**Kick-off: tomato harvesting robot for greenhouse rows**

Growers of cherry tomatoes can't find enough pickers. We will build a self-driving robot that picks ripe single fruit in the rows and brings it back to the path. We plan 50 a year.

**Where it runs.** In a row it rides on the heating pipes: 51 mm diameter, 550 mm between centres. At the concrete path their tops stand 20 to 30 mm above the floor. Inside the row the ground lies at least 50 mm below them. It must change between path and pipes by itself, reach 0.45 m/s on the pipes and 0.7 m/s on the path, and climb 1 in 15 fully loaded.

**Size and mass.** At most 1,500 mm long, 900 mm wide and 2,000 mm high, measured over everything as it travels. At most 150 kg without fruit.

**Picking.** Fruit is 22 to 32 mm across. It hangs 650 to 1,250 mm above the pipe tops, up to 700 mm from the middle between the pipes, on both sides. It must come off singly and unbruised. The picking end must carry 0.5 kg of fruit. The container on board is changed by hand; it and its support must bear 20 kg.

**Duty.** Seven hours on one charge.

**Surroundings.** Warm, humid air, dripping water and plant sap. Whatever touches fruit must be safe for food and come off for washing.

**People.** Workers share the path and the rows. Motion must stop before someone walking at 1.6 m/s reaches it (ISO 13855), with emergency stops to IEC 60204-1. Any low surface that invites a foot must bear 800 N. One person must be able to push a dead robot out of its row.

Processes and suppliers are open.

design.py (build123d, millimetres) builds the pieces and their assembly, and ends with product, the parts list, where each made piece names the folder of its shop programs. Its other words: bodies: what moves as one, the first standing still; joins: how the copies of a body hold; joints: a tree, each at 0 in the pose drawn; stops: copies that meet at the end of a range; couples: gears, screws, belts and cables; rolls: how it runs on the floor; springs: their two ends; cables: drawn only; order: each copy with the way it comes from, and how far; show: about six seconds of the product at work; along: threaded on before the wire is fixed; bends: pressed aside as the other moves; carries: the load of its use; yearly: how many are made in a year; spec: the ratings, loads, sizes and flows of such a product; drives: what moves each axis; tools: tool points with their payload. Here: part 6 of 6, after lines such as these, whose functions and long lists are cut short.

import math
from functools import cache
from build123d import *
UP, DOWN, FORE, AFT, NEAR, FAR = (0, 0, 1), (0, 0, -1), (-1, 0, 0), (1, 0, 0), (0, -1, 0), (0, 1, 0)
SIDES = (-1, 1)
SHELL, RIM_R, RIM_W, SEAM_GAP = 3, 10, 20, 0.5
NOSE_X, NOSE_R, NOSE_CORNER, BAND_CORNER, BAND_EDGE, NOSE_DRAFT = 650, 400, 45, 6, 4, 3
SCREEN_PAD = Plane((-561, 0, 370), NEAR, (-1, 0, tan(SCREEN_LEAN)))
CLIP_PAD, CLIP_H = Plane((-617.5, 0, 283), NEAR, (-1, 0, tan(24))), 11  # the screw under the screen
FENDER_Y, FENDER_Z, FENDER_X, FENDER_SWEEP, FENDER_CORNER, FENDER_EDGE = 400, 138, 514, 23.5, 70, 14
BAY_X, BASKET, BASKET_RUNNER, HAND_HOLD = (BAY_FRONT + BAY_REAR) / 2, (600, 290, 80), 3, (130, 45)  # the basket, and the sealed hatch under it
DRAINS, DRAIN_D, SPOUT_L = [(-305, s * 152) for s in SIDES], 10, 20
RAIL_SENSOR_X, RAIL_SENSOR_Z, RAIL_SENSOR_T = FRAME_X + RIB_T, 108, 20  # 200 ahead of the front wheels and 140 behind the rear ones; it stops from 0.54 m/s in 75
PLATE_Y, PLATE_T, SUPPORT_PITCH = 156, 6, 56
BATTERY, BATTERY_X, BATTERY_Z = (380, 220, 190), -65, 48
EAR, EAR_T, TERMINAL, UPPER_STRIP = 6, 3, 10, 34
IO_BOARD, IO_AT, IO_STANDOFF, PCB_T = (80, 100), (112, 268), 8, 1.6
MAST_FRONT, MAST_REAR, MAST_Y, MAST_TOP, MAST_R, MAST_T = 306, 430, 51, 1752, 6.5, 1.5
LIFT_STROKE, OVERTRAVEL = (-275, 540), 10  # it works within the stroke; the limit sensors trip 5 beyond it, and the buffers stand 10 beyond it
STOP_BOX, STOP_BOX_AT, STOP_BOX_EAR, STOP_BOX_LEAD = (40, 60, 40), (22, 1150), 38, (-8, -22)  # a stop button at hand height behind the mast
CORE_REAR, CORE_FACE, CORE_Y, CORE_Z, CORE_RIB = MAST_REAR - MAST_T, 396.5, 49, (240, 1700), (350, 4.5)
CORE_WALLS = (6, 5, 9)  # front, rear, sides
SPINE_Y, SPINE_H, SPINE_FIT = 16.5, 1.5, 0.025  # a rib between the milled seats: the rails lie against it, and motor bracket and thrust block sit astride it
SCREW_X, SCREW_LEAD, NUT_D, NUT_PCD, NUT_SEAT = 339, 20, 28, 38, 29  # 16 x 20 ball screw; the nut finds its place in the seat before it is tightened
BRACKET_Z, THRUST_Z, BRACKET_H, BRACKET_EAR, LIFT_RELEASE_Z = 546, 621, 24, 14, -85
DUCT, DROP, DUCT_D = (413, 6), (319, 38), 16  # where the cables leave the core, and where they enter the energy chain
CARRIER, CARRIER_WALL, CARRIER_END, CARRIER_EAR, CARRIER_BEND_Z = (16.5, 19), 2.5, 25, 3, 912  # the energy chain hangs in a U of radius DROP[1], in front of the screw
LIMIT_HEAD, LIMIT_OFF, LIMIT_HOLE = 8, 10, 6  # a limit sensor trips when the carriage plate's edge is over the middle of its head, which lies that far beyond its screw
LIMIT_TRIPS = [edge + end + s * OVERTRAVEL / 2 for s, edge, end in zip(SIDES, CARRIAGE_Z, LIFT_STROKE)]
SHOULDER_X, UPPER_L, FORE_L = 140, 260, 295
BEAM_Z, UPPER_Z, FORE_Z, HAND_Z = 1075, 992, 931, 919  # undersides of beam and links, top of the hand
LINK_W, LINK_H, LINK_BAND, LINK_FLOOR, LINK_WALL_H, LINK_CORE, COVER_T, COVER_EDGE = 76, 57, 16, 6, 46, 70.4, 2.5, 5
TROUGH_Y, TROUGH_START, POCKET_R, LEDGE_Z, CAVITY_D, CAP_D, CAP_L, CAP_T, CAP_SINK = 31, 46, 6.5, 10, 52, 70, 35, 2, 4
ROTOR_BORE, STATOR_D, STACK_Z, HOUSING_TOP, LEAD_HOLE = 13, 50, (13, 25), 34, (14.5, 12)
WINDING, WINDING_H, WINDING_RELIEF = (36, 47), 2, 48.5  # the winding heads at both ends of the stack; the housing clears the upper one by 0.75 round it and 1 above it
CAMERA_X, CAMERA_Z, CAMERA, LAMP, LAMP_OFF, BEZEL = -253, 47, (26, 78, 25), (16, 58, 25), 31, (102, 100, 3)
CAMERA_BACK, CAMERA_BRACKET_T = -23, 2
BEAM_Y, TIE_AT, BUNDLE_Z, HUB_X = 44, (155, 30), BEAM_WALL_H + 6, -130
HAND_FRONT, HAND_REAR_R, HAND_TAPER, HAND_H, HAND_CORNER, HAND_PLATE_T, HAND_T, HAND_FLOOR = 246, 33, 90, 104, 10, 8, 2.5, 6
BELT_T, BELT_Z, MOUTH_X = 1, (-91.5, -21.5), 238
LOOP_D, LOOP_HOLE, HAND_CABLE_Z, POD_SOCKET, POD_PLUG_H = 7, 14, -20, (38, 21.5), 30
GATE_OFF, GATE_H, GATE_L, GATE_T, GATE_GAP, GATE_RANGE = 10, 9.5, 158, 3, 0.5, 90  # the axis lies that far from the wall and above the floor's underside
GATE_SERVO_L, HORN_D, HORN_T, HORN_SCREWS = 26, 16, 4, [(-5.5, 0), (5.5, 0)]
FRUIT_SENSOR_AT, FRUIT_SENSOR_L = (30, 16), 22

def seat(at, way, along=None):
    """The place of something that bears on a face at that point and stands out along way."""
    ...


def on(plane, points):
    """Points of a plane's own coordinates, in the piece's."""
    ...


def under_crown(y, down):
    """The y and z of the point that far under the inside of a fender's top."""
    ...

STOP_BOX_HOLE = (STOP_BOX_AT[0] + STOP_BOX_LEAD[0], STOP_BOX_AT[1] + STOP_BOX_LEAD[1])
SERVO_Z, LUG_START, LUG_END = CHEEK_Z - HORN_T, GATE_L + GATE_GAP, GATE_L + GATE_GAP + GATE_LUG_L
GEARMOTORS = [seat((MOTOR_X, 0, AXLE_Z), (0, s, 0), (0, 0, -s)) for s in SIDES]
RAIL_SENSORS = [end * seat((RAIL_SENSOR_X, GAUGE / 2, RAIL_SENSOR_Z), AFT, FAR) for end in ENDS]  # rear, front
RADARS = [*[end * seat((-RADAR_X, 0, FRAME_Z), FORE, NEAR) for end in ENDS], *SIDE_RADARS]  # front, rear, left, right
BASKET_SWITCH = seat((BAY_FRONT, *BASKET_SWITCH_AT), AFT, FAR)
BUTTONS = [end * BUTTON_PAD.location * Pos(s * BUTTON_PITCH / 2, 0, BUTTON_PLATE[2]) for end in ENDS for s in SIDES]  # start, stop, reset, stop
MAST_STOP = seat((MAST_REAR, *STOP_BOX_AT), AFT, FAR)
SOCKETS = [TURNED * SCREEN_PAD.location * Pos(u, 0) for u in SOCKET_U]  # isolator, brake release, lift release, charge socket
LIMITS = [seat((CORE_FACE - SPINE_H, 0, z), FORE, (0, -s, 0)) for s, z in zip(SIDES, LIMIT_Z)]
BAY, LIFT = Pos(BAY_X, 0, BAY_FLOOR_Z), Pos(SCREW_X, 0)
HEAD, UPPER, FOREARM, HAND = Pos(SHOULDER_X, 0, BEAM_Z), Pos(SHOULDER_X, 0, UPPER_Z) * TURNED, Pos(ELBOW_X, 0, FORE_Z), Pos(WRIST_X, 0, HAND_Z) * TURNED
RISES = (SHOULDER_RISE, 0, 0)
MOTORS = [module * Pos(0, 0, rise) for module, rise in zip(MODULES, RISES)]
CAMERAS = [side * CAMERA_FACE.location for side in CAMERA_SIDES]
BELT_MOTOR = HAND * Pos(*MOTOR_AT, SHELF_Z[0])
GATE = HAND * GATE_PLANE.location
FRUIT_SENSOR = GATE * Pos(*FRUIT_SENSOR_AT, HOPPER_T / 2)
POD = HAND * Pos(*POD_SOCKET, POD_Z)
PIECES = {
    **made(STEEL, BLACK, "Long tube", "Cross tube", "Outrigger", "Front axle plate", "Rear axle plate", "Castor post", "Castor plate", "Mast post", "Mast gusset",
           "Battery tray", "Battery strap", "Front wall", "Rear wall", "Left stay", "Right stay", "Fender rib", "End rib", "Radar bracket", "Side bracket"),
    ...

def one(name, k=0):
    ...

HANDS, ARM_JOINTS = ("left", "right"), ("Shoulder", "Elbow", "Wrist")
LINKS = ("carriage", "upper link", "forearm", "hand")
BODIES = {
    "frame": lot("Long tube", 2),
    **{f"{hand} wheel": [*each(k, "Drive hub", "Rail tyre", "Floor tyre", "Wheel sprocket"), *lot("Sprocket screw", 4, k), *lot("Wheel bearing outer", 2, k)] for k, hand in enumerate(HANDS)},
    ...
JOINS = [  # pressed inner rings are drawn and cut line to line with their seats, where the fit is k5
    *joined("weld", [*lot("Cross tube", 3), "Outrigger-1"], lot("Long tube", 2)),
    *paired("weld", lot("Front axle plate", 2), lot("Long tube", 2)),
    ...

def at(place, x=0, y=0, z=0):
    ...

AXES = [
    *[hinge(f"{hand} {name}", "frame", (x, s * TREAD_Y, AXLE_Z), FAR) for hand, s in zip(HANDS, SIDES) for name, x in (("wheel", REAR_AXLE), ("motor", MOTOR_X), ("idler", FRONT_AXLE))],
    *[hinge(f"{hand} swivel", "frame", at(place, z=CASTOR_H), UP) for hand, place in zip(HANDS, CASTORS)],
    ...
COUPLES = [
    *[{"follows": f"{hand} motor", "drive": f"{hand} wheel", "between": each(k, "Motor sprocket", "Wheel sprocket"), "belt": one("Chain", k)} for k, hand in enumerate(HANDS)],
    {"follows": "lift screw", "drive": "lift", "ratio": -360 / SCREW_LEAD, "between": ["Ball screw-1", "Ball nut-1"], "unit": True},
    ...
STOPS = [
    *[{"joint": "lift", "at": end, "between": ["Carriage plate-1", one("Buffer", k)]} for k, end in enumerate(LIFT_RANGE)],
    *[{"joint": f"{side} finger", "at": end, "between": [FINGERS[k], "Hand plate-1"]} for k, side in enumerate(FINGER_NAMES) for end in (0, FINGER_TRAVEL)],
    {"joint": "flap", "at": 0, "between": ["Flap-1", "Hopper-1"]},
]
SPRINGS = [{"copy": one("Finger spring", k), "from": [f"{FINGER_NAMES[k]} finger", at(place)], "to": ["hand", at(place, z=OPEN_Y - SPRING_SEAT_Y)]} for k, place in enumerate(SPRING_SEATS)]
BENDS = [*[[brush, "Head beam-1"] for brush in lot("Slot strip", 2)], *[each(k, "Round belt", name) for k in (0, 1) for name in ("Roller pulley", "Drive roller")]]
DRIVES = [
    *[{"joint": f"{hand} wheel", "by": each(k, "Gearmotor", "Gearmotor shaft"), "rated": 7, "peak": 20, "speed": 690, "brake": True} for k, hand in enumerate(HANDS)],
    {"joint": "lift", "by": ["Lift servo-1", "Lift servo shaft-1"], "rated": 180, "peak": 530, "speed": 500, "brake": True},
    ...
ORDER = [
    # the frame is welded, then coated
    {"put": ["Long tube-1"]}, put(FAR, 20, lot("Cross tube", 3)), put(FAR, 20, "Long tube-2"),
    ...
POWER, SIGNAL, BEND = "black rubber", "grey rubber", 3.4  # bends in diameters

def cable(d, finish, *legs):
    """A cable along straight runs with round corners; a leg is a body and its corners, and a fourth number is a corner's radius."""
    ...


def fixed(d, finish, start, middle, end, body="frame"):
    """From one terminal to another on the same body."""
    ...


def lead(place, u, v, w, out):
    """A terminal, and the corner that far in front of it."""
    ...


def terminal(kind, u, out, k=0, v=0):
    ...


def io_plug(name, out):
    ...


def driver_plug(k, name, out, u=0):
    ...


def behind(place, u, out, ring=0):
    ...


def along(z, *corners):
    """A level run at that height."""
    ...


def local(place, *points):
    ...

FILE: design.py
def beside(corners, shift):
    """The corners of a run that keeps that shift, square to its first leg, from another all the way."""
    corners, shift = [Vector(*p) for p in corners], Vector(shift)
    ways = [(b - a).normalized() for a, b in zip(corners, corners[1:])]
    out = [corners[0] + shift]
    for p, before, after in zip(corners[1:], ways, [*ways[1:], ways[-1]]):
        mitre = (before + after).normalized()
        out.append(p + shift - before * (shift.dot(mitre) / before.dot(mitre)))
        shift -= mitre * (2 * shift.dot(mitre))
    return out


def hanging(top):
    """The corners of the energy chain's U, from that height down and across."""
    low = CARRIER_BEND_Z - DROP[1]
    return [(*DROP, top), (*DROP, CORE_Z[1] - CARRIER_END - 1), (*DROP, low), (DROP[0], -DROP[1], low)]


def up_the_mast(d, finish, start, strand, end):
    """One of the three cables that rise in the core, run down the energy chain and enter the head over its beam."""
    top, entry = MAST_TOP - 20, BEAM_Z + BUNDLE_Z
    riding = [(DROP[0], -DROP[1], BEAM_Z), (DROP[0], -DROP[1], entry), (DROP[0], 0, entry), (SHOULDER_X + TIE_AT[0] - 10, 0, entry)]
    run = beside([(*DUCT, start[-1][2]), (*DUCT, top), *hanging(top), *riding], Vector(*strand) * 2.3)
    radius = (run[4] - run[5]).length / 2 - 0.1
    return cable(d, finish, ("frame", [*start, *run[:4], *[(*p, radius) for p in run[4:6]]]), ("carriage", [*run[6:], *end[::-1]]))


def joint_cables(k):
    """Motor and encoder leads of a joint, and the supply and bus that go on through its guard tube."""
    module, over = MOTORS[k], LINK_H - 5 - LEDGE_Z - PCB_T + RISES[k]
    cables = [fixed(3, POWER, lead(module, *LEAD_HOLE, STACK_Z[1] + WINDING_H, 17.5), [], driver_plug(k, "motor", over - 8), LINKS[k]),
              fixed(2.5, SIGNAL, [at(module, 11, -14, HOUSING_TOP + 6.5), at(module, 32, -14, HOUSING_TOP + 6.5)], [], driver_plug(k, "encoder", over - 6.5), LINKS[k])]
    for d, finish, name, side, rise, high in ((4, POWER, "power", 1.7, 66, 46), (3, SIGNAL, "bus", -2.2, 82, 39)):
        x, y, _ = at(module, 0, side)
        plug, link = driver_plug(k + 1, f"{name} in", high - LEDGE_Z - PCB_T)[::-1], (UPPER, FOREARM, HAND)[k]
        below = [(x, y, link.position.Z + 17), (at(link, rise)[0], y, link.position.Z + 17), at(link, rise + 4, -4 * side, high)] if k < 2 else [(x, y, plug[0][2])]
        cables.append(cable(d, finish, (LINKS[k], [*driver_plug(k, f"{name} out", over), (x, y, module.position.Z + LINK_H - 5 - LINK_FLOOR), (x, y, module.position.Z + 28)]), (LINKS[k + 1], [*below, *plug])))
    return cables


BATTERY_PLUG = seat((BATTERY_X + BATTERY[0] / 2 - 20, -48, BATTERY_Z + BATTERY[2] + 11), AFT, FAR)
WHEEL_PLUGS = [lead(m * seat((0, 42, PLATE_Y - 112), FAR), 0, 0, 0, 26) for m in GEARMOTORS]
SENSOR_PLUGS = [lead(s * seat((0, 20, RAIL_SENSOR_T / 2), FAR), 0, 0, 0, 11) for s in RAIL_SENSORS]
RELEASE_LUGS = [lead(m * seat((0, -42, PLATE_Y - 142), NEAR), 0, 0, 0, 40) for m in GEARMOTORS]
LIMIT_PLUGS = [lead(s, 0, LIMIT_OFF, -SPINE_H - CORE_WALLS[0], CORE_FACE + CORE_WALLS[0] - DUCT[0]) for s in LIMITS]
CAMERA_PLUGS = [[lead(c, u, 0, CAMERA_BACK - 8, -out) for u, out in ((0, 36), (-LAMP_OFF, 20), (LAMP_OFF, 26))] for c in CAMERAS]
BASKET_RUN = [*behind(BASKET_SWITCH, 0, 50), (-430, 112, 300), *along(102, (-430, 108), (-380, 150), (146, 150), (146, 108)), *terminal("relay", 0, 78, v=UPPER_STRIP)[::-1]]
ON_BEAM = BUNDLE_Z - LEDGE_Z - PCB_T


def belt_motor_lead(d, finish, name):
    plug = driver_plug(3, name, 48)
    middle = Vector(*at(BELT_MOTOR)[:2], plug[1][2])
    return fixed(d, finish, [middle + (Vector(plug[1]) - middle).normalized() * 10.8], [], plug, "hand")


CABLES = [
    # supply
    fixed(8, POWER, lead(BATTERY_PLUG, -5, 0, 0, 50), [], terminal("fuse", 5, 50)),
    fixed(7, POWER, terminal("fuse", -5, 32, v=-3.5), along(138, (213, -62), (470, -62)), behind(SOCKETS[0], -3.5, 50)),
    fixed(7, POWER, behind(SOCKETS[0], 3.5, 38), along(128, (485, -35), (180, -20)), terminal("contactor", 15, 35)),
    fixed(7, POWER, terminal("contactor", -8, 42), [], terminal("contactor", -15, 42, 1)),
    fixed(7, POWER, terminal("contactor", 15, 27, 1), along(294, (188, 70), (205, -88)), terminal("fuses", 20, 30, v=4)),
    fixed(4, POWER, terminal("precharge", 0, 73, v=6), [], terminal("contactor", 0, 53, 1, 6)),
    fixed(7, POWER, behind(SOCKETS[3], 0, 45), [], terminal("charge relay", 5, 40)),
    fixed(7, POWER, terminal("charge relay", -5, 40), along(104, (507, 20), (176, -48)), terminal("fuse", -5, 66, v=4)),
    fixed(5, POWER, terminal("contactor", 7, 19, v=5), along(281, (196, 32), (215, -76)), terminal("fuses", 8, 20, v=5)),
    fixed(5, POWER, terminal("fuses", -21, 33, v=-4), along(112, (165, -8), (165, 122), (-425, 122)), terminal("converter", -15, 33, 1)),
    fixed(5, POWER, terminal("converter", 20, 20, 1), [], terminal("converter", -20, 20)),
    fixed(4, POWER, terminal("converter", 0, 70, 1), [], terminal("computer", -95, 35)),
    fixed(4, POWER, terminal("converter", -5, 20, 1, -5), along(134, (-412, 120), (345, 120), (345, 88)), io_plug("supply", 45)),
    fixed(3, POWER, terminal("converter", 20, 20), [], terminal("router", -25, 17)),
    fixed(4, POWER, terminal("converter", 0, 110), on(CLIP_PAD, [(0, -40, -SHELL - CLIP_H), (0, 15, -SHELL - CLIP_H), (0, 35, -60)]), lead(SCREEN_PAD.location, -4, 0, -12, -40)),
    # servo drives
    fixed(6, POWER, terminal("fuses", 21, 24, v=-4), along(144, (211, -89), (355, -84)), terminal("drive", 28, 28)),
    fixed(6, POWER, terminal("fuses", 11, 32, v=-4), along(136, (203, -76), (364, -112)), terminal("drive", -16, 37, 1)),
    fixed(6, POWER, terminal("fuses", 0, 42, v=-4), along(144, (193, -68), (193, 64), (390, 64)), terminal("drive", -28, 63, 2)),
    fixed(6, POWER, terminal("drive", 12, 48), along(126, (375, -100), (179, -100)), WHEEL_PLUGS[0]),
    fixed(6, POWER, terminal("drive", -12, 63, 2), along(124, (390, 100), (179, 100)), WHEEL_PLUGS[1]),
    fixed(6, POWER, terminal("drive", -2, 60, 1), [(387, -68, 375), (SCREW_X, -68, 375)], lead(LIFT, 0, 0, BRACKET_Z - 137, -34)),
    fixed(4, SIGNAL, io_plug("drives", 55), [(352, 130, 320)], terminal("drive", 28, 25, 2)),
    fixed(4, SIGNAL, terminal("drive", 10, 130, 2), [], terminal("drive", 6, 130, 1, -5)),
    fixed(4, SIGNAL, terminal("drive", -28, 25, 1), [], terminal("drive", -28, 25)),
    *[fixed(3, SIGNAL, terminal("drive", 28 - 8 * k, 39 + 17 * k, 1, -5), [(366 + 17 * k, -72, 160 + 8 * k), (366 + 17 * k, y, 160 + 8 * k), (384 + 6 * k, y, 202), (DUCT[0], y, 202), (DUCT[0], y, LIMIT_TRIPS[k] - 60)],
            LIMIT_PLUGS[k]) for k, y in enumerate((-8, -14))],
    fixed(3, POWER, terminal("relay", -16, 28, v=UPPER_STRIP), along(118, (157, -70), (377, -112)), terminal("drive", -9, 50, 1, -5)),  # 24 V for the limit sensors
    # computer, sensors and buttons
    fixed(4, SIGNAL, terminal("computer", 20, 40), [], lead(SCREEN_PAD.location, 4, 0, -12, -40)),
    fixed(4, SIGNAL, terminal("computer", 95, 25), [], terminal("router", 10, 57)),
    fixed(4, SIGNAL, terminal("computer", -75, 16), along(130, (-437, 75), (-400, 127), (365, 127), (365, 96)), io_plug("computer", 65)),
    fixed(3, SIGNAL, SENSOR_PLUGS[1], [(-512, -105, 139), *along(165, (-495, -105), (-430, -105)), *along(142, (-400, -105), (-370, -129), (338, -129)), *along(160, (338, -100), (338, 81))], io_plug("front rail", 41)),
    fixed(3, SIGNAL, SENSOR_PLUGS[0], along(139, (512, 108), (354, 108), (354, 81)), io_plug("rear rail", 57)),
    fixed(3, SIGNAL, behind(BUTTONS[0], 0, 180), along(134, (-410, 133), (374, 133), (374, 90)), io_plug("start", 77)),
    fixed(3, SIGNAL, terminal("charge relay", 0, 67, v=6), [], io_plug("charger", 183)),
    # stop circuit
    fixed(4, SIGNAL, io_plug("relay", 100), along(118, (396, 76), (140, 76)), terminal("relay", -8, 45, v=4)),
    fixed(4, SIGNAL, behind(BUTTONS[1], 0, 180, 1), along(126, (-400, 139), (152, 139), (152, 84)), terminal("relay", -16, 33, v=-4)),
    fixed(4, SIGNAL, lead(RADARS[0], 0, 0, -16, -140), along(118, (-400, 146), (134, 146), (134, 84)), terminal("relay", -16, 51, v=4)),
    fixed(4, SIGNAL, behind(BUTTONS[3], 0, 130, 1), along(114, (440, 43), (170, 43)), terminal("relay", 0, 15, v=-4)),
    fixed(3, SIGNAL, behind(BUTTONS[2], 0, 150), along(106, (440, 30), (158, 30)), terminal("relay", 8, 27, v=-4)),
    fixed(4, SIGNAL, lead(RADARS[1], 0, 0, -16, -60), along(134, (460, 52), (146, 52)), terminal("relay", -8, 39, v=-4)),
    fixed(4, SIGNAL, [at(MAST_STOP, -3, -7, 14), *lead(MAST_STOP, *STOP_BOX_LEAD, 14, DUCT[0] - MAST_REAR - 14)], along(204, (DUCT[0], STOP_BOX_HOLE[0]), (250, 30), (168, 100)), terminal("relay", 16, 17, v=-4)),

    fixed(4, SIGNAL, lead(RADARS[2], 0, 0, -16, -190), along(75, (140, -134), (140, 60)), terminal("relay", 16, 51, v=UPPER_STRIP)),
    fixed(4, SIGNAL, lead(RADARS[3], 0, 0, -16, -190), along(75, (152, 134), (152, 100)), terminal("relay", 8, 60, v=UPPER_STRIP)),
    *[cable(2.5, SIGNAL, ("frame", beside(BASKET_RUN, (0, 1.3 * s, 0)))) for s in SIDES],  # the basket switch's supply, and its outputs
    fixed(3, SIGNAL, lead(SOCKETS[1], 0, -5, -36, -25), along(90, (480, 0), (140, 0)), terminal("relay", -8, 21, v=UPPER_STRIP)),
    fixed(3, SIGNAL, terminal("relay", 16, 14, v=4), [], terminal("contactor", -7, 44, 1, 7)),
    fixed(3, SIGNAL, terminal("relay", 8, 34, v=4), [], terminal("contactor", -16, 64, v=6)),
    fixed(3, SIGNAL, terminal("relay", 16, 28, v=UPPER_STRIP + 5), [], terminal("precharge", 0, 78)),  # the precharge relay's coil
    # the brakes' Bowden cables, and the bay's drain hoses
    *[fixed(5, POWER, behind(SOCKETS[1], 3.5 * s, 60), [(462, 14 * s, 100, 50), (370, 14 * s, 100, 50)], RELEASE_LUGS[k]) for k, s in enumerate(SIDES)],
    fixed(5, POWER, behind(SOCKETS[2], 0, 60), [(420, 105, 390, 50)], lead(LIFT * seat((0, 42, BRACKET_Z + LIFT_RELEASE_Z), FAR), 0, 0, 0, 60)),
    *[fixed(8, POWER, lead(BAY, x, y, -SPOUT_L, -35), [(BAY_X + x, 105 * s, 210)], [(BAY_X + x, 105 * s, 100)]) for s, (x, y) in zip(SIDES, DRAINS)],
    cable(CARRIER[0], POWER, ("frame", [(*DROP, CORE_Z[1] - CARRIER_END), *[(*p, DROP[1] - 0.1) for p in hanging(0)[2:]]]), ("carriage", [(DROP[0], -DROP[1], BEAM_Z)])),
    up_the_mast(5, POWER, [*terminal("fuses", -10, 18, v=-4), (217, -20, 200)], (-1, 1), driver_plug(0, "power in", ON_BEAM + 3)),
    up_the_mast(4, SIGNAL, [*io_plug("arm", 53), (350, 104, 166), (350, 9, 166), (365, 9, 196)], (1, 1), driver_plug(0, "bus in", ON_BEAM + 3)),
    up_the_mast(4, SIGNAL, [*terminal("computer", 55, 14), *along(134, (-436, -60), (-400, -120), (250, -120)), (250, -120, 170), (250, 3, 170), (250, 3, 202)], (0, -1), [*terminal("hub", 0, 48), at(HEAD, 100, 8, 74)]),
    # head, arm and hand
    *[fixed(3.5, SIGNAL, terminal("hub", -15 * s, 36), [], CAMERA_PLUGS[k][0], "carriage") for k, s in enumerate(SIDES)],
    fixed(3, POWER, driver_plug(0, "power out", 58, -3), [], terminal("hub", -8, 43.6, v=5), "carriage"),
    *[fixed(2.5, POWER, driver_plug(0, "extra", 57 + 3 * n, 3 * n - 4.5), [at(HEAD, -30, -23, LEDGE_Z + PCB_T + 57 + 3 * n)], plug, "carriage") for n, plug in enumerate(CAMERA_PLUGS[0][1:] + CAMERA_PLUGS[1][1:])],
    *joint_cables(0), *joint_cables(1), *joint_cables(2), belt_motor_lead(3, POWER, "motor"), belt_motor_lead(2.5, SIGNAL, "encoder"),
    fixed(LOOP_D, SIGNAL, driver_plug(3, "extra", 50), local(HAND, (5, -16, -82), (5, -16, HAND_CABLE_Z), (-22, 0, HAND_CABLE_Z), (-52, 0, HAND_CABLE_Z), (-84, 38, -36), (-78, 36, -122)),
          lead(POD, 0, 0, POD_PLUG_H, 28), "hand"),
    *[fixed(1.3, SIGNAL, lead(POD, u, 0, -9, -11), [], lead(GATE, 0, 34 - GATE_H, u - 18, 0)[:1] + [at(GATE, 0, 48 - GATE_H, u - 18)], "hand") for u in (-1.5, 0, 1.5)],  # 5 V, data and ground
    *[fixed(1.3, SIGNAL, lead(FRUIT_SENSOR, 0, v, -FRUIT_SENSOR_L, -20), [], lead(GATE, 0, FRUIT_SENSOR_AT[1] + v, SERVO_Z - GATE_SERVO_L, -13), "hand") for v in (-1.5, 0, 1.5)],
]

product = {
    "name": "Greenhouse tomato harvesting robot",
    "yearly": 50,
    "pieces": PIECES,
    "bodies": BODIES,
    "joins": JOINS,
    "joints": AXES,
    "stops": STOPS,
    "springs": SPRINGS,
    "bends": BENDS,
    "couples": COUPLES,
    "drives": DRIVES,
    "tools": [{"on": "Hand housing-1", "at": at(HAND, HAND_FRONT, 0, sum(BELT_Z) / 2), "payload_kg": 0.5}],
    # on the floor; in a row it runs on its four rail tyres, with floor tyres and castors hanging free
    "rolls": {"along": list(FORE), "wheels": [[f"{hand} {name}", one(tyre, k)] for k, hand in enumerate(HANDS) for name, tyre in (("wheel", "Floor tyre"), ("castor", "Castor wheel"))]},
    "cables": CABLES,
    "order": ORDER,
    "show": [
        {"move": {"roll": 300, "lift": 300}, "seconds": 1.2},
        {"move": {"shoulder": 60, "elbow": -130, "wrist": 160}, "seconds": 1.2},
        {"move": {"belts": -1440, "lift": 340, "left finger": 4, "right finger": 4}, "seconds": 0.8, "steady": True},
        {"move": {"shoulder": 0, "elbow": 0, "wrist": 0, "left finger": 0, "right finger": 0}, "seconds": 1.2},
        {"move": {"lift": LIFT_STROKE[0]}, "seconds": 1.3},
        {"move": {"gate": GATE_RANGE}, "seconds": 0.4},
        {"move": {"lift": LIFT_STROKE[0] + 90}, "seconds": 0.5},
    ],
    "carries": [{"on": ["Basket-1"], "newtons": 200}],
    "spec": {"size": [2 * NOSE_X, 2 * FENDER_Y, MAST_TOP], "grams": 120000, "volts": 48, "watts": 220, "run_hours": 7,
             "loads": [{"on": "Fender-1", "newtons": 800, "way": list(DOWN), "at": [0, *under_crown(300, -SHELL)]}]},  # a worker's foot
}
